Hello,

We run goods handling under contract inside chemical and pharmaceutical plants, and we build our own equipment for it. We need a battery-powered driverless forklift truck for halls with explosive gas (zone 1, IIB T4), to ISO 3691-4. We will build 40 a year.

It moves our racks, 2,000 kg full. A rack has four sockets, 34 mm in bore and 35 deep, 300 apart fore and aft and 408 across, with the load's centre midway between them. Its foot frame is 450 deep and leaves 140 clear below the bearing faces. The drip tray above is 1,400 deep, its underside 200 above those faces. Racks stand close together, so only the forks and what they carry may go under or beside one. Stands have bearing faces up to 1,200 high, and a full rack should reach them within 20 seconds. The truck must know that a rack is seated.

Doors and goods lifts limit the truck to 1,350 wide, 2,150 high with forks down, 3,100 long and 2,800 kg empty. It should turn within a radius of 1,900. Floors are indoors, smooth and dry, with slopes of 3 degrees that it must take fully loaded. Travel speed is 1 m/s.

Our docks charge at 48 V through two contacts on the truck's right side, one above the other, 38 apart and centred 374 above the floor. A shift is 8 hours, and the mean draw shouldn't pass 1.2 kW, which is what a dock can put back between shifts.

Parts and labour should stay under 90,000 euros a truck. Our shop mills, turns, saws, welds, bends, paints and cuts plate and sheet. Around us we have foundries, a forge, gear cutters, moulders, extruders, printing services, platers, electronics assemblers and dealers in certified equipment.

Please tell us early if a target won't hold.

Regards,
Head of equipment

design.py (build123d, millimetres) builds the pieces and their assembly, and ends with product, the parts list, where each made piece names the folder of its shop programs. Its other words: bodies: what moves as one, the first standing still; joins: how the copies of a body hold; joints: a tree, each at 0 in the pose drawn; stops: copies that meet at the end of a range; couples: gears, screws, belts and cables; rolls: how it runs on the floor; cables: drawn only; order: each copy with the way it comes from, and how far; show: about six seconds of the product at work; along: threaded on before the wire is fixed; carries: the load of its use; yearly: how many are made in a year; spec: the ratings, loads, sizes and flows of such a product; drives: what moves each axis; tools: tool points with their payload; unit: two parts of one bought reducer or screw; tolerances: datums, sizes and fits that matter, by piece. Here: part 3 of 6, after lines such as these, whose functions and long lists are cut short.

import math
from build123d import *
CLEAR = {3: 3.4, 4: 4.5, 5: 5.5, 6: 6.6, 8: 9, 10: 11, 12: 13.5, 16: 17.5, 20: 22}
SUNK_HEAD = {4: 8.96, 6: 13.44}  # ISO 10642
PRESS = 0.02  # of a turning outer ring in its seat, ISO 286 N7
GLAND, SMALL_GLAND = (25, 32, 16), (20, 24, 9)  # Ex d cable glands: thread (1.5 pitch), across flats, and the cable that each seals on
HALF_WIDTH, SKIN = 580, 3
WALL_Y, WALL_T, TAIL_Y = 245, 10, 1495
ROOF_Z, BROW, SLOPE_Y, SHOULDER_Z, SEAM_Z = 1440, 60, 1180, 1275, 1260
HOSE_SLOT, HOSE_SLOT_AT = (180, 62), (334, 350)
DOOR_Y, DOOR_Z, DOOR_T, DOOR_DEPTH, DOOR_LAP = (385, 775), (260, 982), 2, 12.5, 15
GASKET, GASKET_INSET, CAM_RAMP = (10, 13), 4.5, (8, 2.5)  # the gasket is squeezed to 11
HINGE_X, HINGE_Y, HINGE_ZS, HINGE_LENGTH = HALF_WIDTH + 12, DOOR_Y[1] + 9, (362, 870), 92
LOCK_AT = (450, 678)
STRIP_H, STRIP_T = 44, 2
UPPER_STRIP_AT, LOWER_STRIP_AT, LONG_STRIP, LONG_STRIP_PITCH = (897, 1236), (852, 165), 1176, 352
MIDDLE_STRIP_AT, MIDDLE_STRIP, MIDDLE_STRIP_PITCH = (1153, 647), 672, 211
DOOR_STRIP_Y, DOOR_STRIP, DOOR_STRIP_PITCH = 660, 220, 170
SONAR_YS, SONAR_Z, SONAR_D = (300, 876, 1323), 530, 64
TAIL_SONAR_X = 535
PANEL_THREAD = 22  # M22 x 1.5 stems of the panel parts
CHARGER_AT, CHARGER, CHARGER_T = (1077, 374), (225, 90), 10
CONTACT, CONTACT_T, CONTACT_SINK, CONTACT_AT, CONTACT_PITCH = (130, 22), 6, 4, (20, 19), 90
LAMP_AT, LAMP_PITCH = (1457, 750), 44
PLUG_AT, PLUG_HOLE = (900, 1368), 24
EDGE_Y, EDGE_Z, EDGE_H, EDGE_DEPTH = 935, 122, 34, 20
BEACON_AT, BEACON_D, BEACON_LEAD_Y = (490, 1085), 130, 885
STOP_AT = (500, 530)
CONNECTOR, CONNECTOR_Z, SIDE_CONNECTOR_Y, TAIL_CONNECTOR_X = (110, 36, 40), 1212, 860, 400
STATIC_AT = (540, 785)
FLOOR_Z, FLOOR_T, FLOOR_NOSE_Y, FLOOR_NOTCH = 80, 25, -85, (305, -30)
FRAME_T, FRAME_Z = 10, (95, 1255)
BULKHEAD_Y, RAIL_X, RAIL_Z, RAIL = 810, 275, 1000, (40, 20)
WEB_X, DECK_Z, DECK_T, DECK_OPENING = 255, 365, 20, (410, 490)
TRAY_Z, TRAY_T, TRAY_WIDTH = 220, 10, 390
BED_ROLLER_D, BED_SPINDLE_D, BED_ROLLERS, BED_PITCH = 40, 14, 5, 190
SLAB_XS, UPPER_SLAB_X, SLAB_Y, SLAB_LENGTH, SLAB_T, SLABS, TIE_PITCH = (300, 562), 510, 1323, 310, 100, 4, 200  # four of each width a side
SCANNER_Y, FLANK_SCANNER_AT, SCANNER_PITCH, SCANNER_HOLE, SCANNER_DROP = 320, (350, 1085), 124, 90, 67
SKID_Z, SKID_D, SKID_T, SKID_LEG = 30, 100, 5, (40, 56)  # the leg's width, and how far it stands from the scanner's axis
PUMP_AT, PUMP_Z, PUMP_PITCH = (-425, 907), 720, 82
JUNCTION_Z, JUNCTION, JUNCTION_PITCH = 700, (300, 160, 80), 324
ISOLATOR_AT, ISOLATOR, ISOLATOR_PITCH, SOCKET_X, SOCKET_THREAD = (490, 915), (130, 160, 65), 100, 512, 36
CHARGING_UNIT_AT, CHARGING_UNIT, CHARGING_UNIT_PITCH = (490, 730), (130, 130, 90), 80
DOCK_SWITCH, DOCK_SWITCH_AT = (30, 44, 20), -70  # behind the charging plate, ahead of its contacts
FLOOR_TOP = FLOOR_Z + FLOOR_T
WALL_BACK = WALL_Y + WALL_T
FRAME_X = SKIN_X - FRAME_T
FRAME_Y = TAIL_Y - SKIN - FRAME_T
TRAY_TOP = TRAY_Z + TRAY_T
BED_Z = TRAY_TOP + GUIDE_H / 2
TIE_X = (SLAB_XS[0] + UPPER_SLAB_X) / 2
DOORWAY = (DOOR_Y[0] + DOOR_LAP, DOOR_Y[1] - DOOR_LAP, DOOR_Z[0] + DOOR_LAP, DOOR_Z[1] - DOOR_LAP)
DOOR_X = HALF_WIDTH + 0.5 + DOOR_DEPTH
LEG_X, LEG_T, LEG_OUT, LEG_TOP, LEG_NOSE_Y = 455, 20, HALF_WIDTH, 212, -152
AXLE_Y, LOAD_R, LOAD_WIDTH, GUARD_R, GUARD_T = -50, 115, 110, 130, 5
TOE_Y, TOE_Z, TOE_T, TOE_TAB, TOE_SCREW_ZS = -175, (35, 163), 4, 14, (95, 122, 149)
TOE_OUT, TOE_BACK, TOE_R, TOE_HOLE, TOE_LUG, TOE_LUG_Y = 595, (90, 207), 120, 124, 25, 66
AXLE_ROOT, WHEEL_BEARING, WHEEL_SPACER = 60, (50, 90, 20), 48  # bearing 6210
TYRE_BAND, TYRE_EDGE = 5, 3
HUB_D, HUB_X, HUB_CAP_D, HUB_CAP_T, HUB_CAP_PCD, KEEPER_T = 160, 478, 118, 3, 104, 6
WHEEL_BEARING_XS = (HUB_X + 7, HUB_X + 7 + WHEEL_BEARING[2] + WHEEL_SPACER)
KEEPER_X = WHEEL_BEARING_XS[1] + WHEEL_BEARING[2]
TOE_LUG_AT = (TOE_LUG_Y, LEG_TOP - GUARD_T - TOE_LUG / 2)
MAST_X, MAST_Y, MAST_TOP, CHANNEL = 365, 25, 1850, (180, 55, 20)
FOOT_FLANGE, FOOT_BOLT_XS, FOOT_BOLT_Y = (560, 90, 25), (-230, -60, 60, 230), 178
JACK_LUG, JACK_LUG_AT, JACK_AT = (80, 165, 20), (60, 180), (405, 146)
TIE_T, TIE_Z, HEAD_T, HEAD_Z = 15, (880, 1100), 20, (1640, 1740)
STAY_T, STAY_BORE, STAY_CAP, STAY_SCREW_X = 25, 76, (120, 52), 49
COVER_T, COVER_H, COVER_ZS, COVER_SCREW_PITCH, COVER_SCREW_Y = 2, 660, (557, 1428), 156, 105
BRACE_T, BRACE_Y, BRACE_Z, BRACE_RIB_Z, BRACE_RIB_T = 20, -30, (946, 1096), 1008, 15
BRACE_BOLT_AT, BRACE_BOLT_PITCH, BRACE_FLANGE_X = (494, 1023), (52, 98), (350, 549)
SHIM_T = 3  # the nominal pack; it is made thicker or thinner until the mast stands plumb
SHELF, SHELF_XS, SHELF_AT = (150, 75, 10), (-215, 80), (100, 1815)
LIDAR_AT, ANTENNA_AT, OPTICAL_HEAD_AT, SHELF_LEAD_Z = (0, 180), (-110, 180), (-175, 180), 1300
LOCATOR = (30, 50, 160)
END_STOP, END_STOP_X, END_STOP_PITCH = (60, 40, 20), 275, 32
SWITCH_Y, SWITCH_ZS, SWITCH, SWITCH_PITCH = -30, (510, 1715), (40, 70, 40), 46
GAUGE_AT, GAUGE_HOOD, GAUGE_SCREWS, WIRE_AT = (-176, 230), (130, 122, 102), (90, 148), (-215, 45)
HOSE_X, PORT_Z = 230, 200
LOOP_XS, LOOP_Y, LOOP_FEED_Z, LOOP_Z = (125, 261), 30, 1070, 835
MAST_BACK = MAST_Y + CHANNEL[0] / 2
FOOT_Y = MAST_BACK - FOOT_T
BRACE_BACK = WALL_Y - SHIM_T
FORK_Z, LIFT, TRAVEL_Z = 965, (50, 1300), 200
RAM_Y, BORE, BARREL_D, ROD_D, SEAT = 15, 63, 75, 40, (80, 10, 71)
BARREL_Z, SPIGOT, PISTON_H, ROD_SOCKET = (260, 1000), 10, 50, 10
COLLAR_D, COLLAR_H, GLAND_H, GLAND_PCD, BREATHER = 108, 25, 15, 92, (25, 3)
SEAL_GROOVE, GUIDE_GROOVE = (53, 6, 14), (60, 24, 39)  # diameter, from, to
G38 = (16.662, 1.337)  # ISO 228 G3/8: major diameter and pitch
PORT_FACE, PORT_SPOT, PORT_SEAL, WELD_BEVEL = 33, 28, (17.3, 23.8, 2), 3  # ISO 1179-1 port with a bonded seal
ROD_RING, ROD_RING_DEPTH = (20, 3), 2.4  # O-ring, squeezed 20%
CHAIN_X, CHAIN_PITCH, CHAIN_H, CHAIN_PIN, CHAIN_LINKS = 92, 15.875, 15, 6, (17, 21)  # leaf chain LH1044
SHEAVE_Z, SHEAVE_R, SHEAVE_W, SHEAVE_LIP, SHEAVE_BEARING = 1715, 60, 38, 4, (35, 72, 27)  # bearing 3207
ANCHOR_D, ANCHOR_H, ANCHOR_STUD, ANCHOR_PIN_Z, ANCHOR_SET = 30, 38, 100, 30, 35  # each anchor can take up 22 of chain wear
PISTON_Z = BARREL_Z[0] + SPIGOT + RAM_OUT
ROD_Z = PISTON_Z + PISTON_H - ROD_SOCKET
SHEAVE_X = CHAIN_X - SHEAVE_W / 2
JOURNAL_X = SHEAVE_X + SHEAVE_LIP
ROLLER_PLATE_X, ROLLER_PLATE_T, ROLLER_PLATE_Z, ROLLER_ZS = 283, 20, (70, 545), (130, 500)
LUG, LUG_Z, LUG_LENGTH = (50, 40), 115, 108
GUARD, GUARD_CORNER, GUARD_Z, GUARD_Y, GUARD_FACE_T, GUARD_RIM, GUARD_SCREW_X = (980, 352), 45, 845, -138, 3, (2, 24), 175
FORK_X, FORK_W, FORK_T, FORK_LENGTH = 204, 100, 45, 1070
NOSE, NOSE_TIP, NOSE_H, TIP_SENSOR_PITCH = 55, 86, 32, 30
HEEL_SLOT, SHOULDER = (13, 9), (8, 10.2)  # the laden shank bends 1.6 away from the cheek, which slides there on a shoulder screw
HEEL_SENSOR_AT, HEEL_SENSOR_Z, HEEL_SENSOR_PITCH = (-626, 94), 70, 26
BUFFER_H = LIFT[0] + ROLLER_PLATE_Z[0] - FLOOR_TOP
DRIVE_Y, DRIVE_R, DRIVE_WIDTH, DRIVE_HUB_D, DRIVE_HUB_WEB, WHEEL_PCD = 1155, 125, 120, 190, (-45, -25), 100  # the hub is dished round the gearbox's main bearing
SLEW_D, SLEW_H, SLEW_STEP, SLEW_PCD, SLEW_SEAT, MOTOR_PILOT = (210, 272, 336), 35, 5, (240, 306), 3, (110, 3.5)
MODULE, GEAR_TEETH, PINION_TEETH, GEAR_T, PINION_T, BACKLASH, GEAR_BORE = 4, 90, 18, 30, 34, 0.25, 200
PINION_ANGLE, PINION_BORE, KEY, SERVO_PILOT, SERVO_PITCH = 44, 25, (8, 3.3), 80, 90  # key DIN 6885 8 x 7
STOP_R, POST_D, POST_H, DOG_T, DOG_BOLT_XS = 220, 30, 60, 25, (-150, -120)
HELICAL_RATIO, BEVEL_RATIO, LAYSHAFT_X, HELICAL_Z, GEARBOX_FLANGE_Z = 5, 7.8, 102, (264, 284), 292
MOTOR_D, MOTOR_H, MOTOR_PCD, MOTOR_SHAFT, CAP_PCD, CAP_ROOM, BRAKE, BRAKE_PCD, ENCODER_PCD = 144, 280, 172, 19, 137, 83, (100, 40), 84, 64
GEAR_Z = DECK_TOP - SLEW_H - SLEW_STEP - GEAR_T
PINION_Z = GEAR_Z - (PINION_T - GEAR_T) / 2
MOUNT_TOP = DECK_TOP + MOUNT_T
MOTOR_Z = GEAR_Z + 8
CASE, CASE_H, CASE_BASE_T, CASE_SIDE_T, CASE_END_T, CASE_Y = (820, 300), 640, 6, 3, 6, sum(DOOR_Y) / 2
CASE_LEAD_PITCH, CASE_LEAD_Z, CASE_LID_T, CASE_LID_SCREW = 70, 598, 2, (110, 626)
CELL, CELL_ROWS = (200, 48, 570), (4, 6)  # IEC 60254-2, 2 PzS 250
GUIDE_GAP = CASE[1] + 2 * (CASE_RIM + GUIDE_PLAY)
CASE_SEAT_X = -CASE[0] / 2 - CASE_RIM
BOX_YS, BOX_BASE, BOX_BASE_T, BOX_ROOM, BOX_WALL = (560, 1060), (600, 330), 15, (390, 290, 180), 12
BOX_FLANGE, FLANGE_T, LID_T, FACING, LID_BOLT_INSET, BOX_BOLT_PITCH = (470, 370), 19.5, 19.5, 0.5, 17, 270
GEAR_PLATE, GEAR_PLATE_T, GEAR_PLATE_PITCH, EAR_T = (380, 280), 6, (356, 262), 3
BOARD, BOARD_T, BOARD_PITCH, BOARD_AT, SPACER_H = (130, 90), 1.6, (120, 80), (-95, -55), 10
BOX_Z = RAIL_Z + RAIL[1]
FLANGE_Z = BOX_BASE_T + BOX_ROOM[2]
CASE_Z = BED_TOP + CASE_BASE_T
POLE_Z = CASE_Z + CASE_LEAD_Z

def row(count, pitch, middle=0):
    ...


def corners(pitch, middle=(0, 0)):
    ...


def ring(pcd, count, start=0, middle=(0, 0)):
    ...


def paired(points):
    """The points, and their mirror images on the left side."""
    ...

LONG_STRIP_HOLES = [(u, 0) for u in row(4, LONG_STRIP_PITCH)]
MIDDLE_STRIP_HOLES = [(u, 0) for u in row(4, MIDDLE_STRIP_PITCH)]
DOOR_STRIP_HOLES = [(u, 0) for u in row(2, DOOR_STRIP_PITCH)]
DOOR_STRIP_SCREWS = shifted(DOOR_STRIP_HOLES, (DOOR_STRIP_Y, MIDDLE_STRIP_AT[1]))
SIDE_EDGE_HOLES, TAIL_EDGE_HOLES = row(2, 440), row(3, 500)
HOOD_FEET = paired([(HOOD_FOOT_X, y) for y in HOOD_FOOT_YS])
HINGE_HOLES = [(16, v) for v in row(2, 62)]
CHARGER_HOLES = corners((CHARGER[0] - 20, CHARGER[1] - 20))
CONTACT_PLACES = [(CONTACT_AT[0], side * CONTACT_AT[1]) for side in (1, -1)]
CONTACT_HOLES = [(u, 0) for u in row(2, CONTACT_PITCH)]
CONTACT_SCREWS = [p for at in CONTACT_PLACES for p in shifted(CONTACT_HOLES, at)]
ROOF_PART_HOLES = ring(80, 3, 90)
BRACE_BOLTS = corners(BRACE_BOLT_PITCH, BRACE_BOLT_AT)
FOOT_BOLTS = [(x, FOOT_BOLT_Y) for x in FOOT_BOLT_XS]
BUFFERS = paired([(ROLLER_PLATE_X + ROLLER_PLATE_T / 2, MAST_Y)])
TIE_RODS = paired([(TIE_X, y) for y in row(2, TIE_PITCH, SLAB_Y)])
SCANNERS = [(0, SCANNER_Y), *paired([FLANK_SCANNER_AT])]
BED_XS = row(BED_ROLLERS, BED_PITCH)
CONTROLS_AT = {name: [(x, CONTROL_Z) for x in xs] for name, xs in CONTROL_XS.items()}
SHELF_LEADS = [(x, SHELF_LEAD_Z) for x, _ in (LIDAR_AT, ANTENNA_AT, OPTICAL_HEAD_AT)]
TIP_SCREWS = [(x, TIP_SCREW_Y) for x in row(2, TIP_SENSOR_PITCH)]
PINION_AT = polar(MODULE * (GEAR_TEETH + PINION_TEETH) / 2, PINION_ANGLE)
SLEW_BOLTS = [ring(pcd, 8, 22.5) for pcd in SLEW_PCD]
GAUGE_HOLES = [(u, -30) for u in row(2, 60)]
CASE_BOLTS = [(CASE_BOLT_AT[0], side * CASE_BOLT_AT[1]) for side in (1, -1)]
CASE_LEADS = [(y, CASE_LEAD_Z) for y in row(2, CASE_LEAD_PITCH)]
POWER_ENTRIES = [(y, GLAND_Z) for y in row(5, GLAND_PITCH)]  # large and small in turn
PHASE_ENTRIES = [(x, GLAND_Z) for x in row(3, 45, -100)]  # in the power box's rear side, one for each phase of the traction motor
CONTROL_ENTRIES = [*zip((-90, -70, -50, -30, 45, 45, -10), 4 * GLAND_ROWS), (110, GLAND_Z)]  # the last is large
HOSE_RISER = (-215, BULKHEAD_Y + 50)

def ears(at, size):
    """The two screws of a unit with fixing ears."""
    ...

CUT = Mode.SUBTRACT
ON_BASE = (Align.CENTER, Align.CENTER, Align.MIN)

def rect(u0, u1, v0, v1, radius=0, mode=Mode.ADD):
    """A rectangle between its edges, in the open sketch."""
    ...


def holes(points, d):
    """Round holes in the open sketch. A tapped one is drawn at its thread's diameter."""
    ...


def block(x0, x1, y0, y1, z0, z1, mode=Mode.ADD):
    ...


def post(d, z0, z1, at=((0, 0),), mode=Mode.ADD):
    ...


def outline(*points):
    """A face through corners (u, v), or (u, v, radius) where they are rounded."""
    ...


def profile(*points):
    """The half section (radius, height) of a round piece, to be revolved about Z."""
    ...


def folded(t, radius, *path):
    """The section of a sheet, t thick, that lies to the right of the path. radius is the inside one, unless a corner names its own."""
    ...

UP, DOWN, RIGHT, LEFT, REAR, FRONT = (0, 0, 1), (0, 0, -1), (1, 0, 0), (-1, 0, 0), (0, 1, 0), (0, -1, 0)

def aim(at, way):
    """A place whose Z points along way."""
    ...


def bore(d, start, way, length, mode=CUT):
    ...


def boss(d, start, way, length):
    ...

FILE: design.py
def make_door():
    """A pan with open corners; its face lies on z = 0, and its flanges hang below."""
    (y0, y1), (z0, z1), relief = DOOR_Y, DOOR_Z, 2 * DOOR_T + 1
    with BuildPart() as door:
        extrude(Plane.XZ.offset(relief - z1) * folded(DOOR_T, DOOR_T, (y0, -DOOR_DEPTH), (y0, 0), (y1, 0), (y1, -DOOR_DEPTH)), z1 - z0 - 2 * relief)
        extrude(Plane.YZ.offset(y0 + relief) * folded(DOOR_T, DOOR_T, (z0, -DOOR_DEPTH), (z0, 0), (z1, 0), (z1, -DOOR_DEPTH)), y1 - y0 - 2 * relief)
        post(PANEL_THREAD + 0.5, -DOOR_T, 0, [LOCK_AT], CUT)
        post(CLEAR[6], -DOOR_T, 0, DOOR_STRIP_SCREWS, CUT)
    return door.part


def make_long_strip(length=LONG_STRIP, screws=LONG_STRIP_HOLES):
    with BuildPart() as strip:
        with BuildSketch():
            RectangleRounded(length, STRIP_H, 2)
            holes(screws, CLEAR[6])
        extrude(amount=STRIP_T)
    return strip.part


def make_middle_strip():
    return make_long_strip(MIDDLE_STRIP, MIDDLE_STRIP_HOLES)


def make_door_strip():
    return make_long_strip(DOOR_STRIP, DOOR_STRIP_HOLES)


def make_charging_plate():
    with BuildPart() as plate:
        with BuildSketch():
            RectangleRounded(*CHARGER, 4)
            holes(CHARGER_HOLES + CONTACT_SCREWS, CLEAR[6])
        extrude(amount=CHARGER_T)
        with BuildSketch(Plane.XY.offset(CHARGER_T)):
            with Locations(*CONTACT_PLACES):
                RectangleRounded(CONTACT[0] + 0.6, CONTACT[1] + 0.6, 6.3)
        extrude(amount=-CONTACT_SINK, mode=CUT)
    return plate.part


def make_charging_contact():
    with BuildPart() as contact:
        with BuildSketch():
            RectangleRounded(*CONTACT, 6)
        extrude(amount=CONTACT_T)
        with Locations(*[(u, v, CONTACT_T) for u, v in CONTACT_HOLES]):
            CounterSinkHole(CLEAR[6] / 2, SUNK_HEAD[6] / 2, counter_sink_angle=90)
    return contact.part


# ---------------------------------------------------------------- standard parts
CAP_HEAD = {3: (5.5, 2.5), 4: (7, 3), 5: (8.5, 4), 6: (10, 5), 8: (13, 6), 10: (16, 8), 12: (18, 10), 16: (24, 14)}  # diameter, key
BUTTON_HEAD = {5: (9.5, 2.75, 3), 6: (10.5, 3.3, 4), 8: (14, 4.4, 5)}  # diameter, height, key
NUT = {6: (10, 5.2), 16: (24, 14.8), 20: (30, 18)}  # across flats, height
WASHER, WIDE_WASHER = {20: (21, 37, 3)}, (8.4, 30, 5)


def hexagon(flats, z):
    with BuildSketch(Plane.XY.offset(z)) as face:
        RegularPolygon(flats / 2, 6, major_radius=False)
    return face.sketch


def make_screw(standard, size, length):
    shank = [(0, -length), (size / 2 - 0.5, -length), (size / 2, 0.5 - length)]
    with BuildPart() as screw:
        if standard == "ISO4762":
            head, key = CAP_HEAD[size]
            revolve(profile(*shank, (size / 2, 0), (head / 2, 0), (head / 2, 0.9 * size), (0.45 * head, size), (0, size)), Axis.Z)
            extrude(hexagon(key, size), -0.55 * size, mode=CUT)
        elif standard == "ISO7380":
            head, height, key = BUTTON_HEAD[size]
            revolve(profile(*shank, (size / 2, 0), (head / 2, 0), (head / 2, 0.3 * height), (0.36 * head, 0.78 * height, 0.2 * head), (0.21 * head, height), (0, height)), Axis.Z)
            extrude(hexagon(key, height), -0.6 * height, mode=CUT)
        elif standard == "ISO10642":
            revolve(profile(*shank, (size / 2, -0.62 * size), (1.12 * size, 0), (0, 0)), Axis.Z)
            extrude(hexagon(CAP_HEAD[size - 1][1], 0), -0.43 * size, mode=CUT)
        elif standard == "ISO4026":
            revolve(profile(*shank, (size / 2, 0), (0, 0)), Axis.Z)
            extrude(hexagon(size / 2, 0), -0.78 * size, mode=CUT)
        else:
            revolve(profile(*shank, (size / 2, 0), (0, 0)), Axis.Z)
            extrude(hexagon(1.5 * size, 0), 0.625 * size)
    return screw.part


def make_shoulder_screw():
    """DIN 923 M6; its shoulder stands on z = 0."""
    d, length = SHOULDER
    with BuildPart() as screw:
        revolve(profile((0, -9), (2.5, -9), (3, -8.5), (3, 0), (d / 2, 0), (d / 2, length), (6.5, length), (6.5, length + 3.1, 1), (0, length + 3.1)), Axis.Z)
        block(-0.8, 0.8, -6.5, 6.5, length + 1.5, length + 3.1, CUT)
    return screw.part


def make_nut(size, flats=None, height=None):
    with BuildPart() as nut:
        extrude(hexagon(flats or NUT[size][0], 0), height or NUT[size][1])
        Hole(size / 2)
    return nut.part


def make_lock_nut():
    """ISO 7040 M6, with its nylon collar."""
    with BuildPart() as nut:
        extrude(hexagon(NUT[6][0], 0), NUT[6][1])
        with Locations((0, 0, NUT[6][1])):
            Cone(4.7, 4, 1.8, align=ON_BASE)
        Hole(3)
    return nut.part


def make_ring(inside, outside, width):
    with BuildPart() as part:
        post(outside, 0, width)
        post(inside, 0, width, mode=CUT)
    return part.part


def make_race(inside, outside, width):
    """One ring of a bearing, with its edges broken."""
    with BuildPart() as race:
        add(make_ring(inside, outside, width))
        chamfer(race.edges().filter_by(GeomType.CIRCLE), 0.6)
    return race.part


def make_inner_ring(bearing):
    d, outside, width = bearing
    return make_race(d, d + 0.35 * (outside - d), width)


def make_outer_ring(bearing):
    d, outside, width = bearing
    return make_race(d + 0.35 * (outside - d) + 0.2, outside, width)


def make_circlip(inside, outside, t):
    with BuildPart() as clip:
        add(make_ring(inside, outside, t))
        block(0, outside, -2, 2, 0, t, CUT)
    return clip.part


def make_o_ring(inside, cord):
    with BuildPart() as o_ring:
        Torus((inside + cord) / 2, cord / 2)
    return o_ring.part


def make_bush(hole, inside):
    """A rubber bush for a hose or a lead, 3% larger than its hole."""
    with BuildPart() as bush:
        post(hole + 4, 0, 2)
        post(1.03 * hole, -25, 0)
        Hole(inside / 2)
    return bush.part


TIE_ROD = 2 * SLABS * SLAB_T + FLOOR_T + 25


def make_tie_rod():
    with BuildPart() as rod:
        post(20, -TIE_ROD, 0)
    return rod.part


def make_spacer():
    with BuildPart() as spacer:
        extrude(hexagon(5.5, 0), SPACER_H)
        post(3, -4, 0)
        post(3, SPACER_H - 6, SPACER_H, mode=CUT)
    return spacer.part


def make_gland(size, flats, cable):
    """Drawn with its seal closed on the cable."""
    with BuildPart() as gland:
        extrude(hexagon(flats, 0), 10)
        post(flats - 4, 10, 22)
        extrude(hexagon(flats - 2, 22), 14)
        post(size, -12, 0)
        Hole(cable / 2 + 0.05)
    return gland.part

def make_stopping_plug():
    with BuildPart() as plug:
        extrude(hexagon(GLAND[1], 0), 6)
        post(GLAND[0], -12, 0)
    return plug.part


def make_buffer():
    with BuildPart() as buffer:
        post(28, 0, BUFFER_H)
        post(8, -16, 0)
    return buffer.part


# ---------------------------------------------------------------- bought units
def make_tyre(rim, radius, width):
    with BuildPart() as tyre:
        revolve(profile((rim / 2 + TYRE_BAND, 0), (radius, 0, TYRE_EDGE), (radius, width, TYRE_EDGE), (rim / 2 + TYRE_BAND, width)), Axis.Z)
    return tyre.part


def make_tyre_band(rim, width):
    """Each hub is finished 0.09 over the measured bore of its own band, which then holds 3.5 kN m on the drive wheel and 37 kN sideways on a load wheel."""
    return make_ring(rim - 0.09, rim + 2 * TYRE_BAND, width)


def make_chain_end(links):
    layers = [(-11.5, -7, 1), (-7, -2.5, 0), (-2.5, 2.5, 1), (2.5, 7, 0), (7, 11.5, 1)]
    with BuildPart() as chain:
        for x0, x1, first in layers:
            with BuildSketch(Plane.YZ.offset(x0)):
                with Locations(*[(0, CHAIN_PITCH * (k + 0.5)) for k in range(first, links, 2)]):
                    SlotCenterToCenter(CHAIN_PITCH, CHAIN_H, rotation=90)
            extrude(amount=x1 - x0)
        bore(CHAIN_PIN + 0.06, (-12, 0, 0), RIGHT, 24)
    return chain.part


PIN_GROOVE_Z = ANCHOR_D + 0.3


def make_chain_pin():
    r, groove, end = CHAIN_PIN / 2 - 0.02, PIN_GROOVE_Z, PIN_GROOVE_Z + 3
    with BuildPart() as pin:  # with the groove for DIN 6799 5
        revolve(profile((0, 2), (5, 2), (5, 0), (r, 0), (r, -groove), (2.5, -groove), (2.5, -groove - 0.75), (r, -groove - 0.75), (r, 0.5 - end), (r - 0.5, -end), (0, -end)), Axis.Z)
    return pin.part


def make_pin_clip():
    with BuildPart() as clip:
        add(make_ring(5, 11, 0.7))
        block(-2.05, 2.05, -6, 0, 0, 0.7, CUT)
    return clip.part


def make_bed_spindle():
    with BuildPart() as spindle:
        post(BED_SPINDLE_D, -GUIDE_GAP / 2, GUIDE_GAP / 2)
        for side in (1, -1):
            post(8, side * (GUIDE_GAP / 2 - 15), side * GUIDE_GAP / 2, mode=CUT)
    return spindle.part


def make_bed_roller():
    half = GUIDE_GAP / 2 - 1
    with BuildPart() as roller:
        post(BED_ROLLER_D, -half, half)
        post(BED_SPINDLE_D + 0.1, -half, half, mode=CUT)
    return roller.part


VALVE_LENGTH = 88


def make_burst_valve():
    with BuildPart() as valve:
        post(G38[0], -14, 0)
        extrude(hexagon(24, 0), 29)
        post(16, 29, 40)
        extrude(hexagon(22, 40), 16)
        post(20, 56, VALVE_LENGTH)
        Hole(4)
    return valve.part


def make_pump_unit():
    """Valve block in the middle, tank below, motor above."""
    face = BULKHEAD_Y + FRAME_T - PUMP_AT[1]
    with BuildPart() as unit:
        block(-80, 80, face, 83, -40, 40)
        revolve(profile((0, -265), (83, -265, 15), (83, -40), (0, -40)), Axis.Z)
        fins = [p for z in range(70, 280, 30) for p in ((68, z), (76, z), (76, z + 12), (68, z + 12))]
        revolve(profile((0, 40), (76, 40), (76, 55), (68, 55), *fins, (68, 300), (0, 300)), Axis.Z)
        block(-45, 45, -45, 45, 300, 345)
        boss(46, (0, 83, 0), REAR, 75)  # the holding valve's coil
        boss(36, (55, 83, 0), REAR, 60)  # the proportional valve's, with the pressure transducer's plug
        for x in row(2, PUMP_PITCH):
            bore(10, (x, face, 0), REAR, 20)
    return unit.part


def make_slewing_inner_ring():
    with BuildPart() as inner:
        add(make_race(SLEW_D[0], SLEW_D[1], SLEW_H + SLEW_SEAT))
        post(10, SLEW_H - 24, SLEW_H + SLEW_SEAT, SLEW_BOLTS[0], CUT)
    return inner.part


def make_slewing_outer_ring():
    with BuildPart() as outer:
        add(make_ring(SLEW_D[1] + 0.2, SLEW_D[2], SLEW_H))
        with Locations(*[(x, y, SLEW_H) for x, y in SLEW_BOLTS[1]]):
            CounterBoreHole(CLEAR[10] / 2, 9, 11)
    return outer.part


HELICAL_R = LAYSHAFT_X / (1 + HELICAL_RATIO)
CROWN_R, CROWN_X, WHEEL_FLANGE = 68, (LAYSHAFT_X + 10, LAYSHAFT_X + 31), (130, 18)
OUTPUT_D, NECK_D, NECK_X = 65, 140, -4  # the neck holds a tapered roller bearing 33113 under the middle of the tyre


def make_gearbox_case():
    low, wheel_r = HELICAL_Z[0] - 8, LAYSHAFT_X - HELICAL_R
    with BuildPart() as case:
        post(SLEW_D[2], GEARBOX_FLANGE_Z, GEAR_Z)
        post(GEAR_BORE, GEAR_Z, MOTOR_Z)
        post(2 * wheel_r + 22, low, GEARBOX_FLANGE_Z, [(LAYSHAFT_X, 0)])
        post(90, low, GEARBOX_FLANGE_Z)
        with BuildSketch(Plane.XY.offset(DRIVE_R)):
            rect(DRIVE_WIDTH / 2 + 12, CROWN_X[1] + 17, -60, 60, 20)
        extrude(amount=low - DRIVE_R)
        boss(2 * CROWN_R + 26, (DRIVE_WIDTH / 2 + 12, 0, DRIVE_R), RIGHT, CROWN_X[1] + 22 - DRIVE_WIDTH / 2 - 12)
        boss(NECK_D, (NECK_X, 0, DRIVE_R), RIGHT, DRIVE_WIDTH / 2 + 12 - NECK_X)
        post(2 * wheel_r + 4, HELICAL_Z[0] - 2, HELICAL_Z[1] + 2, [(LAYSHAFT_X, 0)], CUT)
        post(2 * HELICAL_R + 6, HELICAL_Z[0] - 2, MOTOR_Z, mode=CUT)
        post(MOTOR_PILOT[0] + 0.03, MOTOR_Z - MOTOR_PILOT[1] - 0.5, MOTOR_Z, mode=CUT)
        post(30.1, DRIVE_R + 30, HELICAL_Z[0], [(LAYSHAFT_X, 0)], CUT)
        bore(2 * CROWN_R + 6, (LAYSHAFT_X - 18, 0, DRIVE_R), RIGHT, CROWN_X[1] - LAYSHAFT_X + 20)
        bore(OUTPUT_D + 0.1, (NECK_X, 0, DRIVE_R), RIGHT, LAYSHAFT_X - NECK_X)
        bore(45.1, (CROWN_X[1], 0, DRIVE_R), RIGHT, 14)
        post(10, GEAR_Z - 20, GEAR_Z, SLEW_BOLTS[1], CUT)
        post(8, MOTOR_Z - 16, MOTOR_Z, ring(MOTOR_PCD, 4, 45), CUT)
        post(10, GEARBOX_FLANGE_Z, GEARBOX_FLANGE_Z + 18, [(x, 0) for x in DOG_BOLT_XS], CUT)
    return case.part


def make_gearbox_pinion():
    with BuildPart() as pinion:
        post(2 * HELICAL_R - 0.4, *HELICAL_Z)
        post(MOTOR_SHAFT - PRESS, *HELICAL_Z, mode=CUT)
        block(0, MOTOR_SHAFT / 2 + 2.8, -3.02, 3.02, *HELICAL_Z, CUT)
    return pinion.part


def make_gearbox_layshaft():
    wheel, top = LAYSHAFT_X - HELICAL_R - 0.2, DRIVE_R + CROWN_R
    with BuildPart() as shaft:
        revolve(profile((0, top - 26), (6, top - 26), (CROWN_R / BEVEL_RATIO, top), (CROWN_R / BEVEL_RATIO, top + 4), (15, top + 4), (15, HELICAL_Z[0]),
                        (wheel, HELICAL_Z[0]), (wheel, HELICAL_Z[1]), (0, HELICAL_Z[1])), Axis.Z)
    return shaft.part


def make_gearbox_output():
    """Wheel flange, shaft and crown wheel; Z runs along the wheel's axle."""
    flange, seat, r = WHEEL_FLANGE[0] / 2, DRIVE_HUB_WEB[1], OUTPUT_D / 2
    back = seat + WHEEL_FLANGE[1]
    with BuildPart() as shaft:
        revolve(profile((0, seat - 16), (25, seat - 16), (25, seat), (flange, seat), (flange, back), (r, back), (r, CROWN_X[0] + 8), (CROWN_R - 26, CROWN_X[0] + 8),
                        (CROWN_R - 26, CROWN_X[0] - 3), (CROWN_R, CROWN_X[0]), (CROWN_R, CROWN_X[1]), (22.5, CROWN_X[1]), (22.5, CROWN_X[1] + 12), (0, CROWN_X[1] + 12)), Axis.Z)
        post(12, seat, back, ring(WHEEL_PCD, 6), CUT)
    return shaft.part


ROTOR_D, ROTOR_Z, MOTOR_LEADS, ENCODER_LEAD_Y = 80, (55, 225), (-102, 247), -46


def make_traction_motor():
    r, pilot, deep = MOTOR_D / 2, MOTOR_PILOT[0] / 2, MOTOR_PILOT[1]
    fins = [p for z in range(36, MOTOR_H - 30, 20) for p in ((r - 7, z), (r, z), (r, z + 9), (r - 7, z + 9))]
    with BuildPart() as motor:
        revolve(profile((12.55, -deep), (pilot - 0.5, -deep), (pilot, 0.5 - deep), (pilot, 0), (98, 0), (98, 12), (r - 7, 12), *fins,
                        (r - 7, MOTOR_H - 14), (75, MOTOR_H - 14), (75, MOTOR_H), (BRAKE[0] / 2 + 4, MOTOR_H), (BRAKE[0] / 2 + 4, MOTOR_H + 6),
                        (BRAKE[0] / 2 + 1, MOTOR_H + 6), (BRAKE[0] / 2 + 1, MOTOR_H), (12.55, MOTOR_H), (12.55, ROTOR_Z[1] + 20), (58, ROTOR_Z[1] + 20), (58, ROTOR_Z[1]), (ROTOR_D / 2 + 0.4, ROTOR_Z[1]),
                        (ROTOR_D / 2 + 0.4, ROTOR_Z[0]), (58, ROTOR_Z[0]), (58, ROTOR_Z[0] - 20), (12.55, ROTOR_Z[0] - 20)), Axis.Z)
        block(-40, 40, MOTOR_LEADS[0] - 24, -60, MOTOR_LEADS[1] - 80, MOTOR_LEADS[1])  # terminal box
        post(CLEAR[8], 0, 12, ring(MOTOR_PCD, 4, 45), CUT)
        post(6, MOTOR_H - 11, MOTOR_H, ring(CAP_PCD, 4), CUT)
        post(5, MOTOR_H - 12, MOTOR_H, ring(BRAKE_PCD, 3), CUT)
        post(6, ROTOR_Z[1] + 10, MOTOR_H, [(0, ENCODER_LEAD_Y)], CUT)  # the leads of brake and encoder
    return motor.part


def make_traction_rotor():
    nose, tail = HELICAL_Z[0] - MOTOR_Z, MOTOR_H + BRAKE[1]
    with BuildPart() as rotor:
        revolve(profile((0, nose), (MOTOR_SHAFT / 2, nose), (MOTOR_SHAFT / 2, HELICAL_Z[1] - MOTOR_Z), (12.5, HELICAL_Z[1] - MOTOR_Z), (12.5, ROTOR_Z[0]), (ROTOR_D / 2, ROTOR_Z[0]), (ROTOR_D / 2, ROTOR_Z[1]),
                        (12.5, ROTOR_Z[1]), (12.5, MOTOR_H), (7.5, MOTOR_H), (7.5, tail), (6, tail), (6, tail + 20), (0, tail + 20)), Axis.Z)
        block(0, MOTOR_SHAFT / 2 + 2.5, -3, 3, nose + 1, HELICAL_Z[1] - MOTOR_Z - 1)  # keys DIN 6885 6 x 6 and 5 x 5
        block(0, 9.5, -2.5, 2.5, MOTOR_H, MOTOR_H + 9.5)
    return rotor.part


def make_brake():
    r, h = BRAKE[0] / 2, BRAKE[1]
    with BuildPart() as brake:
        revolve(profile((37, 0), (r, 0), (r, h), (10, h), (10, 10), (37, 10)), Axis.Z)
        post(CLEAR[5], 0, h, ring(BRAKE_PCD, 3), CUT)
        post(3, h - 7, h, ring(ENCODER_PCD, 2, 90), CUT)
        block(-4, 4, -r, ENCODER_LEAD_Y + 4, 0, h, CUT)  # the way of the encoder's lead
    return brake.part


def make_brake_disc():
    with BuildPart() as disc:
        add(make_ring(15, 72, 9.4))
        block(0, 9.8, -2.52, 2.52, 0, 9.4, CUT)
    return disc.part


def make_motor_encoder():
    with BuildPart() as encoder:
        post(52, 0, 28)
        with BuildSketch():
            SlotOverall(ENCODER_PCD + 10, 16, rotation=90)
            holes(ring(ENCODER_PCD, 2, 90), CLEAR[3])
        extrude(amount=3)
        post(12.2, 0, 22, mode=CUT)
    return encoder.part


def make_motor_cap():
    """Flameproof cap over brake and encoder; its bore sits on the motor's spigot."""
    room = BRAKE[0] / 2 + 4.05
    with BuildPart() as cap:
        revolve(profile((room + 1, 0), (75, 0), (75, 12), (61, 12), (61, CAP_ROOM + 5), (58, CAP_ROOM + 8), (0, CAP_ROOM + 8), (0, CAP_ROOM), (room, CAP_ROOM), (room, 1)), Axis.Z)
        post(CLEAR[6], 0, 12, ring(CAP_PCD, 4), CUT)
    return cap.part


SERVO_H = 322


def make_steering_servo():
    fins = [p for z in range(150, 280, 22) for p in ((44, z), (50, z), (50, z + 10), (44, z + 10))]
    with BuildPart() as servo:
        revolve(profile((0, 60), (17.55, 60), (17.55, -8), (SERVO_PILOT / 2, -8), (SERVO_PILOT / 2, 0), (50, 0), (50, 132), (44, 132), *fins, (44, 285), (50, 285), (50, SERVO_H), (0, SERVO_H)), Axis.Z)
        with BuildSketch():
            RectangleRounded(110, 110, 8)
            holes([(0, 0)], 60)
            holes(corners((SERVO_PITCH, SERVO_PITCH)), CLEAR[8])
        extrude(amount=12)
    return servo.part


def make_steering_shaft():
    """The reducer's output shaft with its key, from the pinion's lower face."""
    top = MOUNT_TOP + 58 - PINION_Z
    with BuildPart() as shaft:
        revolve(profile((4, 0.5), (PINION_BORE / 2, 0.5), (PINION_BORE / 2, PINION_T), (17.5, PINION_T), (17.5, top), (0, top), (0, 19), (4, 19)), Axis.Z)
        block(10, PINION_BORE / 2 + KEY[1] - 0.3, 0.02 - KEY[0] / 2, KEY[0] / 2 - 0.02, 3, PINION_T - 3)
    return shaft.part


STEER_SWITCH_REACH = MOUNT_TOP - GEAR_Z - GEAR_T - 3  # screwed in until it stands 3 over the dog


def make_steering_switch():
    with BuildPart() as switch:
        post(18, -STEER_SWITCH_REACH, 25)
        extrude(hexagon(24, 0), 5)
    return switch.part


def make_lift_switch():
    depth, height, width = SWITCH
    with BuildPart() as switch:
        with BuildSketch():
            RectangleRounded(depth, height, 4)
            holes([(0, z) for z in row(2, SWITCH_PITCH)], CLEAR[5])
        extrude(amount=width)
    return switch.part


GAUGE = (104, 100, 76)


def make_height_encoder():
    with BuildPart() as encoder:
        with BuildSketch():
            RectangleRounded(*GAUGE[:2], 8)
        extrude(amount=GAUGE[2])
        post(6, 0, 13, GAUGE_HOLES, CUT)
    return encoder.part


def make_footed_unit(size):
    """A cased unit with a fixing ear at each end."""
    width, depth, height = size
    with BuildPart() as unit:
        with BuildSketch():
            RectangleRounded(width, depth, 3)
            holes(ears((0, 0), size), CLEAR[5])
        extrude(amount=EAR_T)
        with BuildSketch():
            RectangleRounded(width - 26, depth, 3)
        extrude(amount=height)
    return unit.part


def make_junction_box():
    with BuildPart() as junction:
        with BuildSketch():
            RectangleRounded(JUNCTION_PITCH + 18, 40, 5)
            holes([(x, 0) for x in row(2, JUNCTION_PITCH)], CLEAR[6])
        extrude(amount=EAR_T)
        with BuildSketch():
            RectangleRounded(*JUNCTION[:2], 10)
        extrude(amount=JUNCTION[2])
    return junction.part


def make_isolator():
    with BuildPart() as isolator:
        with BuildSketch():
            RectangleRounded(*ISOLATOR[:2], 8)
        extrude(amount=ISOLATOR[2])
        post(40, ISOLATOR[2], ISOLATOR[2] + 20, [(25, 57)])  # its knob stands in the doorway, above the battery's way out
        post(SOCKET_THREAD, ISOLATOR[2] - 24, ISOLATOR[2], [(SOCKET_X - ISOLATOR_AT[0], POLE_Z - ISOLATOR_AT[1])], CUT)
        post(6, 0, 13, [(0, z) for z in row(2, ISOLATOR_PITCH)], CUT)
    return isolator.part


def make_charging_unit():
    with BuildPart() as unit:
        with BuildSketch():
            RectangleRounded(*CHARGING_UNIT[:2], 8)
        extrude(amount=CHARGING_UNIT[2])
        post(6, 0, 13, [(0, z) for z in row(2, CHARGING_UNIT_PITCH)], CUT)
    return unit.part


def make_dock_switch():
    """Drawn from the middle of the charging plate; its foot lies under the plate's two front nuts."""
    (length, width, height), (x, z) = DOCK_SWITCH, CHARGER_HOLES[0]
    with BuildPart() as switch:
        with BuildSketch():
            rect(x - 8, DOCK_SWITCH_AT + length / 2, z - 8, 8 - z, 4)
            holes(CHARGER_HOLES[::2], CLEAR[6])
        extrude(amount=-EAR_T)
        block(DOCK_SWITCH_AT - length / 2, DOCK_SWITCH_AT + length / 2, -width / 2, width / 2, -height, 0)
    return switch.part


PLUG_LENGTH = 55


def make_battery_plug():
    with BuildPart() as plug:
        post(SOCKET_THREAD, -20, 0)
        post(60, 0, PLUG_LENGTH)
        chamfer(plug.edges().sort_by(Axis.Z)[-1], 4)
    return plug.part


POLE_X = 330


def make_battery():
    (length, width, height), (across, along) = CELL, CELL_ROWS
    with BuildPart() as battery:
        Box(length * across, width * along, height - 12, align=ON_BASE)
        with GridLocations(length, width, across, along):
            Box(length - 2, width - 2, height, align=ON_BASE)
        post(28, height, height + 14, [(x, y) for x in row(across, length) for y in row(along, width)])  # vent plugs
        for x in row(across, length):
            for k, y in enumerate(row(along - 1, width)):
                with Locations((x + 60 * (-1) ** k, y, height)):
                    Box(22, width + 22, 12, align=ON_BASE)  # cell links
        post(22, height, CASE_LEAD_Z + 10, [(POLE_X, y) for y in row(2, CASE_LEAD_PITCH)])
    return battery.part


def make_safety_scanner():
    """Stands on the floor plate with its head through it, and scans all round under the truck, 55 above the floor."""
    with BuildPart() as scanner:
        with BuildSketch():
            RectangleRounded(SCANNER_PITCH + 20, 40, 5)
            holes([(x, 0) for x in row(2, SCANNER_PITCH)], CLEAR[6])
        extrude(amount=6)
        with BuildSketch():
            RectangleRounded(100, 86, 12)
        extrude(amount=60)
        revolve(profile((0, 0), (35, 0), (35, -FLOOR_T), (42, 8 - SCANNER_DROP), (42, -SCANNER_DROP), (0, -SCANNER_DROP)), Axis.Z)
    return scanner.part


def make_lidar():
    with BuildPart() as lidar:
        revolve(profile((0, 0), (62, 0), (62, 45), (52, 45), (52, 105), (56, 105), (56, 120, 6), (0, 120)), Axis.Z)
        post(6, 0, 12, ROOF_PART_HOLES, CUT)
    return lidar.part


BEACON_COLLAR, BEACON_HUB = 92, (100, 26)


def make_beacon_base():
    r, (reach, height) = BEACON_D / 2, BEACON_HUB
    with BuildPart() as base:
        revolve(profile((0, 0), (r - 8, 0), (r - 4, 50), (r + 3, 56), (r + 3, BEACON_COLLAR), (0, BEACON_COLLAR)), Axis.Z)
        with PolarLocations(r + 3, 18):
            with Locations((0, 0, 74)):
                Box(8, 6, 36)
        boss(42, (0, 0, height), FRONT, reach)
        bore(SMALL_GLAND[0], (0, -reach, height), REAR, 16)
        post(6, 0, 12, ROOF_PART_HOLES, CUT)
    return base.part


def make_beacon_dome():
    r = BEACON_D / 2 - 9
    with BuildPart() as dome:
        revolve(profile((r, 0), (r, 136, r - 1), (0, 136), (0, 131), (r - 5, 131, r - 6), (r - 5, 0)), Axis.Z)
    return dome.part


def make_beacon_cage():
    r, top, wire = BEACON_D / 2, 146, 4
    with BuildPart() as cage:
        for angle in (0, 60, 120):
            extrude(Rot(0, 0, angle) * (Plane.XZ * folded(wire, r - 2 * wire, (-r, 0), (-r, top), (r, top), (r, 0))), wire / 2, both=True)
        for z in (0, 40, 78):
            with Locations((0, 0, z)):
                add(make_ring(2 * r - wire, 2 * r + wire, wire))
    return cage.part


STOP_STEM, SONAR_STEM, SONAR_THREAD = 45, 30, 18


def make_stop_button():
    with BuildPart() as button:
        revolve(profile((0, -STOP_STEM), (PANEL_THREAD / 2, -STOP_STEM), (PANEL_THREAD / 2, 0), (28, 0), (28, 8), (15, 12), (15, 28), (23, 30), (23, 42, 8), (0, 44)), Axis.Z)
    return button.part


def make_panel_part(*head):
    """A unit on an M22 stem, with a round head through these corners."""
    with BuildPart() as unit:
        revolve(profile((0, -STOP_STEM), (PANEL_THREAD / 2, -STOP_STEM), (PANEL_THREAD / 2, 0), *head), Axis.Z)
    return unit.part


def make_push_button():
    return make_panel_part((18, 0), (18, 10, 2), (12, 10), (12, 8), (0, 8))


def make_key_switch():
    with BuildPart() as switch:
        add(make_panel_part((18, 0), (18, 12, 2), (0, 12)))
        block(-1, 1, -5, 5, 2, 12, CUT)
    return switch.part


def make_pendant_socket():
    return make_panel_part((20, 0), (20, 4), (17, 4), (17, 18, 2), (0, 18))


def make_display():
    with BuildPart() as display:
        with BuildSketch():
            RectangleRounded(140, 80, 8)
        extrude(amount=16)
        block(-58, 58, -28, 28, 15, 16, CUT)
        post(PANEL_THREAD, -STOP_STEM, 0)
    return display.part


def make_antenna():
    """Like the optical head, it stays under the lidar's window."""
    return make_panel_part((30, 0), (27, 40, 16), (0, 40))


def make_optical_head():
    with BuildPart() as head:
        add(make_panel_part((26, 0), (26, 40, 4), (0, 40)))
        boss(28, (0, 0, 20), REAR, 32)
    return head.part


def make_sonar():
    r = SONAR_D / 2
    with BuildPart() as sonar:
        revolve(profile((0, -SONAR_THREAD), (PANEL_THREAD / 2, -SONAR_THREAD), (PANEL_THREAD / 2, 0), (r, 0), (r, 12, 3), (14, 12), (12, 3), (0, 3)), Axis.Z)
        post(16, -SONAR_STEM, -SONAR_THREAD)  # the keyed M12 plug, which is drawn off before the panel is taken away
    return sonar.part


def make_status_lamp():
    with BuildPart() as lamp:
        with BuildSketch():
            RectangleRounded(30, LAMP_PITCH + 16, 6)
        extrude(amount=9)
        with Locations(*[(0, z, 9) for z in row(2, LAMP_PITCH)]):
            CounterBoreHole(CLEAR[4] / 2, 4, 5)
    return lamp.part


def make_hood_plug():
    with BuildPart() as plug:
        r = PLUG_HOLE / 2 - 0.1
        revolve(profile((r - 1.2, -7), (r - 0.4, -7), (r + 0.5, -SKIN - 0.1), (r, -SKIN - 0.1), (r, 0), (16, 0), (16, 1.5), (10, 4), (0, 4), (0, 1), (r - 1.2, 1)), Axis.Z)
    return plug.part


def make_roof_grommet():
    with BuildPart() as grommet:
        revolve(profile((4.5, 3), (11, 3, 1.5), (11, 0), (7, 0), (7, -SKIN), (8, -SKIN), (6.5, -SKIN - 3), (4.5, -SKIN - 3)), Axis.Z)
    return grommet.part


def make_slot_trim():
    """Edge trim round a hose slot."""
    length, width = HOSE_SLOT
    with BuildPart() as trim:
        for out, z0, z1 in ((3, 0, 2), (0, -WALL_T, 0), (3, -WALL_T - 2, -WALL_T)):
            with BuildSketch(Plane.XY.offset(z0)):
                SlotOverall(length + 2 * out, width + 2 * out)
                SlotOverall(length - 6, width - 6, mode=CUT)
            extrude(amount=z1 - z0)
    return trim.part


def make_safety_edge(length=TAIL_Y - EDGE_Y, screws=SIDE_EDGE_HOLES):
    with BuildPart() as edge:
        extrude(Plane.YZ * outline((-EDGE_H / 2, 0), (EDGE_H / 2, 0), (EDGE_H / 2, EDGE_DEPTH, 12), (-EDGE_H / 2, EDGE_DEPTH, 12)), length / 2, both=True)
        with Locations(*[(u, 0, EDGE_DEPTH) for u in screws]):
            CounterBoreHole(CLEAR[6] / 2, 6, EDGE_DEPTH - 4)
    return edge.part


def make_tail_edge():
    return make_safety_edge(2 * (HALF_WIDTH + EDGE_DEPTH), TAIL_EDGE_HOLES)


def make_static_chain():
    pitch = (FLOOR_Z - 25.5) / 3
    with BuildPart() as chain:
        block(-9, 18, -8, 8, -2, 0)
        for k in range(4):
            with BuildSketch((Plane.XZ if k % 2 else Plane.YZ.offset(15)).shift_origin((15, 0, -13 - pitch * k))):
                SlotOverall(25, 13, rotation=90)
                SlotOverall(18, 6, rotation=90, mode=CUT)
            extrude(amount=1.7, both=True)
        post(CLEAR[6], -2, 0, mode=CUT)
    return chain.part


TIP_SENSOR = (46, 40, 14)


def make_tip_sensor():
    with BuildPart() as sensor:
        with BuildSketch():
            RectangleRounded(*TIP_SENSOR[:2], 6)
        extrude(amount=TIP_SENSOR[2])
        with Locations(*[(x, -NOSE / 2 - y, TIP_SENSOR[2]) for x, y in TIP_SCREWS]):
            CounterBoreHole(CLEAR[4] / 2, 4, 5)
    return sensor.part


def make_heel_sensor():
    """Its face leans back, and is waisted between head and foot."""
    with BuildPart() as sensor:
        extrude(Plane.YZ * outline((-80, 0), (20, 0), (20, 72), (-8, 94), (-46, 94), (-80, 8)), 26, both=True)
        for side in (1, -1):
            block(side * 17, side * 26, -80, -30, 12, 74, CUT)
        post(5, 0, 11, [(x, 0) for x in row(2, HEEL_SENSOR_PITCH)], CUT)
    return sensor.part


def make_hinge_leaf():
    """Its pin is the Z axis; the panel lies at -x, and the door at -y."""
    panel, half = HALF_WIDTH - HINGE_X, HINGE_LENGTH / 2
    with BuildPart() as leaf:
        post(16, -half, half)
        block(panel, 0, -7, 25, -half, half)
        block(panel + 2, 9, -9, 9, -16, 16, CUT)
        post(6, -16, 16)
        with Locations(*[aim((0, y, z), RIGHT) for y, z in HINGE_HOLES]):
            CounterBoreHole(CLEAR[6] / 2, 5.5, 6)
    return leaf.part


def make_hinge_wing():
    with BuildPart() as wing:
        post(16, -15.8, 15.8)
        block(-9, -3, DOOR_Y[1] - HINGE_Y, 0, -15.8, 15.8)
        post(6.1, -15.8, 15.8, mode=CUT)
    return wing.part


def make_door_lock():
    with BuildPart() as lock:
        with BuildSketch():
            rect(-15, 15, -136, 17, 8)
        extrude(amount=6)
        post(PANEL_THREAD, -20, 0)
        Hole(5.05)
    return lock.part


def make_door_latch():
    """Handle and spindle."""
    with BuildPart() as latch:
        with BuildSketch(Plane.XY.offset(6.2)):
            rect(-11, 11, -122, 13, 9)
        extrude(amount=10)
        post(10, FRAME_X - DOOR_X, 6.2)
        block(-3.5, 3.5, -3.5, 3.5, FRAME_X - DOOR_X - 4, 0)
    return latch.part


def make_door_cam():
    """Sits on the spindle's square; its ramp draws it up on the back of the side frame, against the gasket."""
    tip, face, (long, deep) = DOORWAY[0] - 12 - LOCK_AT[0], FRAME_X - DOOR_X, CAM_RAMP
    with BuildPart() as cam:
        with BuildSketch(Plane.XY.offset(face)):
            rect(tip, 9, -9, 9, 6)
            Rectangle(7, 7, mode=CUT)
        extrude(amount=-4)
        extrude(Plane.YZ.offset(tip) * outline((9 - long, face), (9, face - deep), (9, face)), 40, mode=CUT)
    return cam.part


def make_door_gasket():
    """Drawn at its free height, on the back of the door's face."""
    (y0, y1), (z0, z1), (width, height) = DOOR_Y, DOOR_Z, GASKET
    with BuildPart() as gasket:
        with BuildSketch(Plane.XY.offset(-DOOR_T)):
            for inset, mode in ((GASKET_INSET, Mode.ADD), (GASKET_INSET + width, CUT)):
                rect(y0 + inset, y1 - inset, z0 + inset, z1 - inset, 30 - inset, mode)
        extrude(amount=-height)
    return gasket.part


# ---------------------------------------------------------------- where everything stands
def level(z):
    return Pos(0, 0, z)


def across(y):
    """For pieces drawn in x and z: their thickness runs forward from y."""
    return Location(Plane.XZ.offset(-y))


def along(x):
    """For pieces drawn in y and z: their thickness runs to the right from x."""
    return Location(Plane.YZ.offset(x))


def both_sides(x, t):
    return [along(x), along(-x - t)]


def outward(x, points, sides=(1, -1)):
    """Places on the right and the left side at (y, z), looking out."""
    return [aim((side * x, y, z), (side, 0, 0)) for side in sides for y, z in points]


def upward(z, points, way=UP):
    return [aim((x, y, z), way) for x, y in points]


def facing(y, points, way=FRONT):
    return [aim((x, y, z), way) for x, z in points]


def within(frames, places):
    return [frame * place for frame in frames for place in places]


CARRIAGE, DRIVE, RAM = [level(FORK_Z)], [Pos(0, DRIVE_Y)], [Pos(0, RAM_Y)]
FORKS = [Pos(side * FORK_X, 0, FORK_Z) for side in (1, -1)]
BOXES = [Pos(0, y, BOX_Z) for y in BOX_YS]
CONTROL_BOX, POWER_BOX = BOXES[:1], BOXES[1:]
BATTERY = [Pos(0, CASE_Y, CASE_Z)]
AXLE, SHEAVE_AXIS = [(AXLE_Y, LOAD_R)], [(RAM_Y, SHEAVE_Z)]
ROLLER_AXES = [(MAST_Y, FORK_Z + z) for z in ROLLER_ZS]
PINION = [DRIVE[0] * Pos(*PINION_AT, PINION_Z) * Rot(0, 0, PINION_ANGLE + 180 - 180 / PINION_TEETH)]
WHEEL = [along(0) * Pos(DRIVE_Y, DRIVE_R)]
HINGES = [Pos(HINGE_X, HINGE_Y, z) for z in HINGE_ZS]
CHARGER_PLACE = [along(HALF_WIDTH) * Pos(*CHARGER_AT)]
BEACON = Pos(*BEACON_AT, ROOF_Z)
HOOD_SEATS = [Pos(x, y, SEAM_Z) * Rot(0, 0, 180 * (x < 0)) for x, y in HOOD_FEET]
SCANNER_FRAMES = [Pos(*at) * Rot(0, 0, turn) for at, turn in zip(SCANNERS, (0, 90, -90))]
SONARS = outward(HALF_WIDTH, [(y, SONAR_Z) for y in SONAR_YS]) + facing(TAIL_Y, paired([(TAIL_SONAR_X, SONAR_Z)]), REAR)
STOP_BUTTONS = upward(ROOF_Z, paired([STOP_AT]))
CONTROLS = {name: facing(TAIL_Y, points, REAR) for name, points in CONTROLS_AT.items()}
AERIALS = upward(SHELF_AT[1], [ANTENNA_AT, OPTICAL_HEAD_AT])
CONNECTORS = [aim((side * FRAME_X, SIDE_CONNECTOR_Y, CONNECTOR_Z), (-side, 0, 0)) for side in (1, -1)] + facing(FRAME_Y, [(TAIL_CONNECTOR_X, CONNECTOR_Z)])
BED = facing(CASE_Y, [(x, BED_Z) for x in BED_XS])
STACKS = [Pos(TIE_X, SLAB_Y, FLOOR_TOP), Pos(-TIE_X, SLAB_Y, FLOOR_TOP) * Rot(0, 0, 180)]
BOX_END_X = BOX_ROOM[0] / 2 + BOX_WALL
BOX_SIDE_Y = BOX_ROOM[1] / 2 + BOX_WALL
SPARE_ENTRY = POWER_ENTRIES[4]  # on the left
LARGE_GLANDS = {
    "box 1": within(CONTROL_BOX, outward(BOX_END_X, CONTROL_ENTRIES[-1:])),
    "box 2": within(POWER_BOX, outward(BOX_END_X, POWER_ENTRIES[::2], [1]) + outward(BOX_END_X, POWER_ENTRIES[:4:2], [-1]) + facing(BOX_SIDE_Y, PHASE_ENTRIES, REAR)),
    "battery": within(BATTERY, outward(CASE[0] / 2, CASE_LEADS, [1]))}
SMALL_GLANDS = {
    "box 1": within(CONTROL_BOX, outward(BOX_END_X, CONTROL_ENTRIES[:-1])),
    "box 2": within(POWER_BOX, outward(BOX_END_X, POWER_ENTRIES[1::2])),
    "wall": facing(WALL_Y, [*SHELF_LEADS, (LOOP_XS[0], LOOP_FEED_Z)]),
    "mast": facing(MAST_BACK, [(LOOP_XS[0], LOOP_FEED_Z)], REAR),
    "beacon": [BEACON * aim((0, -BEACON_HUB[0], BEACON_HUB[1]), FRONT)]}
ANCHOR_SEATS = [(paired([(CHAIN_X, RAM_Y + SHEAVE_R)]), TIE_Z[0], STAY_T), (paired([(CHAIN_X, RAM_Y - SHEAVE_R)]), FORK_Z + LUG_Z, LUG[1])]  # on the mast, on the carriage
ANCHORS = [Pos(x, y, z + t + ANCHOR_SET) for points, z, t in ANCHOR_SEATS for x, y in points]
BALLAST_TOP = FLOOR_TOP + 2 * SLABS * SLAB_T
LID_TOP = FLANGE_Z + FLANGE_T + LID_T
RIM_Y = GUARD_Y + GUARD_RIM[1] / 2

PLACES = {
    "Floor plate": [level(FLOOR_Z)],
    "Scanner guard": within(SCANNER_FRAMES, [level(SKID_Z)]),
    "Front wall": [across(WALL_BACK)],

    "Brace pad": within([across(WALL_BACK + BRACE_T)], [Pos(*p) for p in paired([BRACE_BOLT_AT])]),
    "Side frame": both_sides(FRAME_X, FRAME_T),
    "Rear frame": [across(FRAME_Y + FRAME_T)],
    "Bulkhead": [across(BULKHEAD_Y + FRAME_T)],
    "Drive web": both_sides(WEB_X, FRAME_T),
    "Drive deck": within(DRIVE, [level(DECK_Z)]),
    "Box rail": upward(RAIL_Z, paired([(RAIL_X, 0)])),
    "Battery tray": [Pos(0, CASE_Y, TRAY_Z)],
    "Battery guide": [Pos(0, CASE_Y - GUIDE_GAP / 2, BED_Z), Pos(0, CASE_Y + GUIDE_GAP / 2, BED_Z) * Rot(180, 0, 0)],
    "Battery stop": [Pos(CASE_SEAT_X, CASE_Y, TRAY_TOP)],
    "Battery clamp": [across(CASE_Y + y) for _, y in CASE_BOLTS],
    "Bed spindle": BED,
    "Bed roller": BED,
    "Ballast slab": within([level(k * SLAB_T) for k in range(SLABS)], STACKS),
    "Upper slab": within([level((SLABS + k) * SLAB_T) for k in range(SLABS)], STACKS),
    "Tie rod": upward(FLOOR_Z + TIE_ROD, TIE_RODS),
    "Tie washer": upward(BALLAST_TOP, TIE_RODS),
    "Tie nut": upward(BALLAST_TOP + WASHER[20][2], TIE_RODS),
    "Leg plate": both_sides(LEG_X, LEG_T),
    "Wheel guard": both_sides(LEG_X + LEG_T, LEG_OUT - LEG_X - LEG_T),
    "Leg side": both_sides(LEG_OUT - GUARD_T, GUARD_T),
    "Toe lug": outward(TOE_OUT - TOE_T, [TOE_LUG_AT]),
    "Toe guard": [level(0)],
    "Left toe guard": [level(0)],
    "Toe tab": facing(LEG_NOSE_Y, paired([(LEG_X + LEG_T / 2, 0)])),
    "Stub axle": outward(LEG_X, AXLE),
    "Load hub": outward(HUB_X, AXLE),
    "Load tyre band": outward(HUB_X, AXLE),
    "Load tyre": outward(HUB_X, AXLE),
    "Wheel bearing inner ring": [p for x in WHEEL_BEARING_XS for p in outward(x, AXLE)],
    "Wheel bearing outer ring": [p for x in WHEEL_BEARING_XS for p in outward(x, AXLE)],
    "Wheel spacer": outward(WHEEL_BEARING_XS[1] - WHEEL_SPACER, AXLE),
    "Wheel keeper": outward(KEEPER_X, AXLE),
    "Hub cap": outward(HUB_X + LOAD_WIDTH, AXLE),
    "Static chain": [Pos(*STATIC_AT, FLOOR_Z)],
    "Mast locator": upward(FLOOR_TOP, paired([(MAST_X + 0.5 + LOCATOR[0] / 2, FLOOR_NOSE_Y + 6)])),
    "Cylinder seat": within(RAM, [level(FLOOR_TOP)]),
    "Buffer": upward(FLOOR_TOP, BUFFERS),
    "Upright": [Pos(MAST_X, MAST_Y, FLOOR_TOP) * Rot(0, 0, 90)],
    "Left upright": [Pos(-MAST_X, MAST_Y, FLOOR_TOP) * Rot(0, 0, -90)],
    "Mast foot": [across(MAST_BACK)],
    "Foot flange": [Pos(0, MAST_BACK, FLOOR_TOP)],
    "Foot washer": upward(FLOOR_TOP + FOOT_FLANGE[2], FOOT_BOLTS),
    "Jack lug": upward(JACK_LUG_AT[1], paired([(JACK_AT[0], JACK_LUG_AT[0])])),
    "Jack nut": upward(JACK_LUG_AT[1] + JACK_LUG[2], paired([JACK_AT])),
    "Mast tie": [across(MAST_BACK)],
    "Mast head": [Pos(0, MAST_BACK - HEAD_T / 2, HEAD_Z[0])],
    "Lidar shelf": [Pos(0, *SHELF_AT) * Rot(0, 180, 0)],
    "End stop": upward(HEAD_Z[1], paired([(END_STOP_X, MAST_BACK - HEAD_T / 2)])),
    "Cylinder stay": within(RAM, [level(TIE_Z[0])]),
    "Stay cap": within(RAM, [level(TIE_Z[0])]),
    "Brace arm": both_sides(MAST_X, BRACE_T),
    "Brace rib": [Pos(MAST_X + BRACE_T, BRACE_Y, BRACE_RIB_Z), Pos(-MAST_X - BRACE_T, BRACE_Y, BRACE_RIB_Z + BRACE_RIB_T) * Rot(0, 180, 0)],
    "Brace flange": [across(BRACE_BACK), Rot(0, 0, 180) * across(BRACE_T - BRACE_BACK)],
    "Brace shim": [across(WALL_Y), Rot(0, 0, 180) * across(SHIM_T - WALL_Y)],
    "Brace washer": facing(BRACE_BACK - BRACE_T, paired(BRACE_BOLTS)),
    "Mast cover": [Pos(0, COVER_SCREW_Y, z) for z in COVER_ZS],
    "Height encoder": facing(FOOT_Y, [GAUGE_AT]),
    "Gauge hood": [Pos(GAUGE_AT[0], FOOT_Y, GAUGE_AT[1])],
    "Lift switch": outward(MAST_X, [(SWITCH_Y, z) for z in SWITCH_ZS], [-1]),
    "Cylinder base": within(RAM, [level(FLOOR_TOP)]),
    "Cylinder barrel": within(RAM, [level(BARREL_Z[0])]),
    "Barrel collar": within(RAM, [level(BARREL_Z[1] - COLLAR_H)]),
    "Rod guide": within(RAM, [level(BARREL_Z[1])]),
    "Rod wiper": within(RAM, [level(BARREL_Z[1] + GLAND_H - 7)]),
    "Piston": within(RAM, [level(PISTON_Z)]),
    "Piston seal": within(RAM, [level(PISTON_Z + SEAL_GROOVE[1] + 0.5)]),
    "Guide ring": within(RAM, [level(PISTON_Z + GUIDE_GROOVE[1] + 0.1)]),
    "Piston rod": within(RAM, [level(ROD_Z)]),
    "Rod O-ring": within(RAM, [level(ROD_Z - ROD_RING_DEPTH / 2)]),
    "Port seal": outward(PORT_FACE, [(RAM_Y, PORT_Z)], [1]),
    "Burst valve": outward(PORT_FACE + PORT_SEAL[2], [(RAM_Y, PORT_Z)], [1]),
    "Hose bush": facing(MAST_BACK, [(HOSE_X, PORT_Z)], REAR) + facing(BULKHEAD_Y + FRAME_T, [(HOSE_RISER[0], PORT_Z)], REAR) + upward(DECK_Z, [HOSE_RISER], DOWN),
    "Crosshead": outward(0, SHEAVE_AXIS, [1]),
    "Sheave": outward(SHEAVE_X, SHEAVE_AXIS),
    "Sheave bearing inner ring": outward(JOURNAL_X, SHEAVE_AXIS),
    "Sheave bearing outer ring": outward(JOURNAL_X, SHEAVE_AXIS),
    "Journal circlip": outward(JOURNAL_X + SHEAVE_BEARING[2] + 0.1, SHEAVE_AXIS),
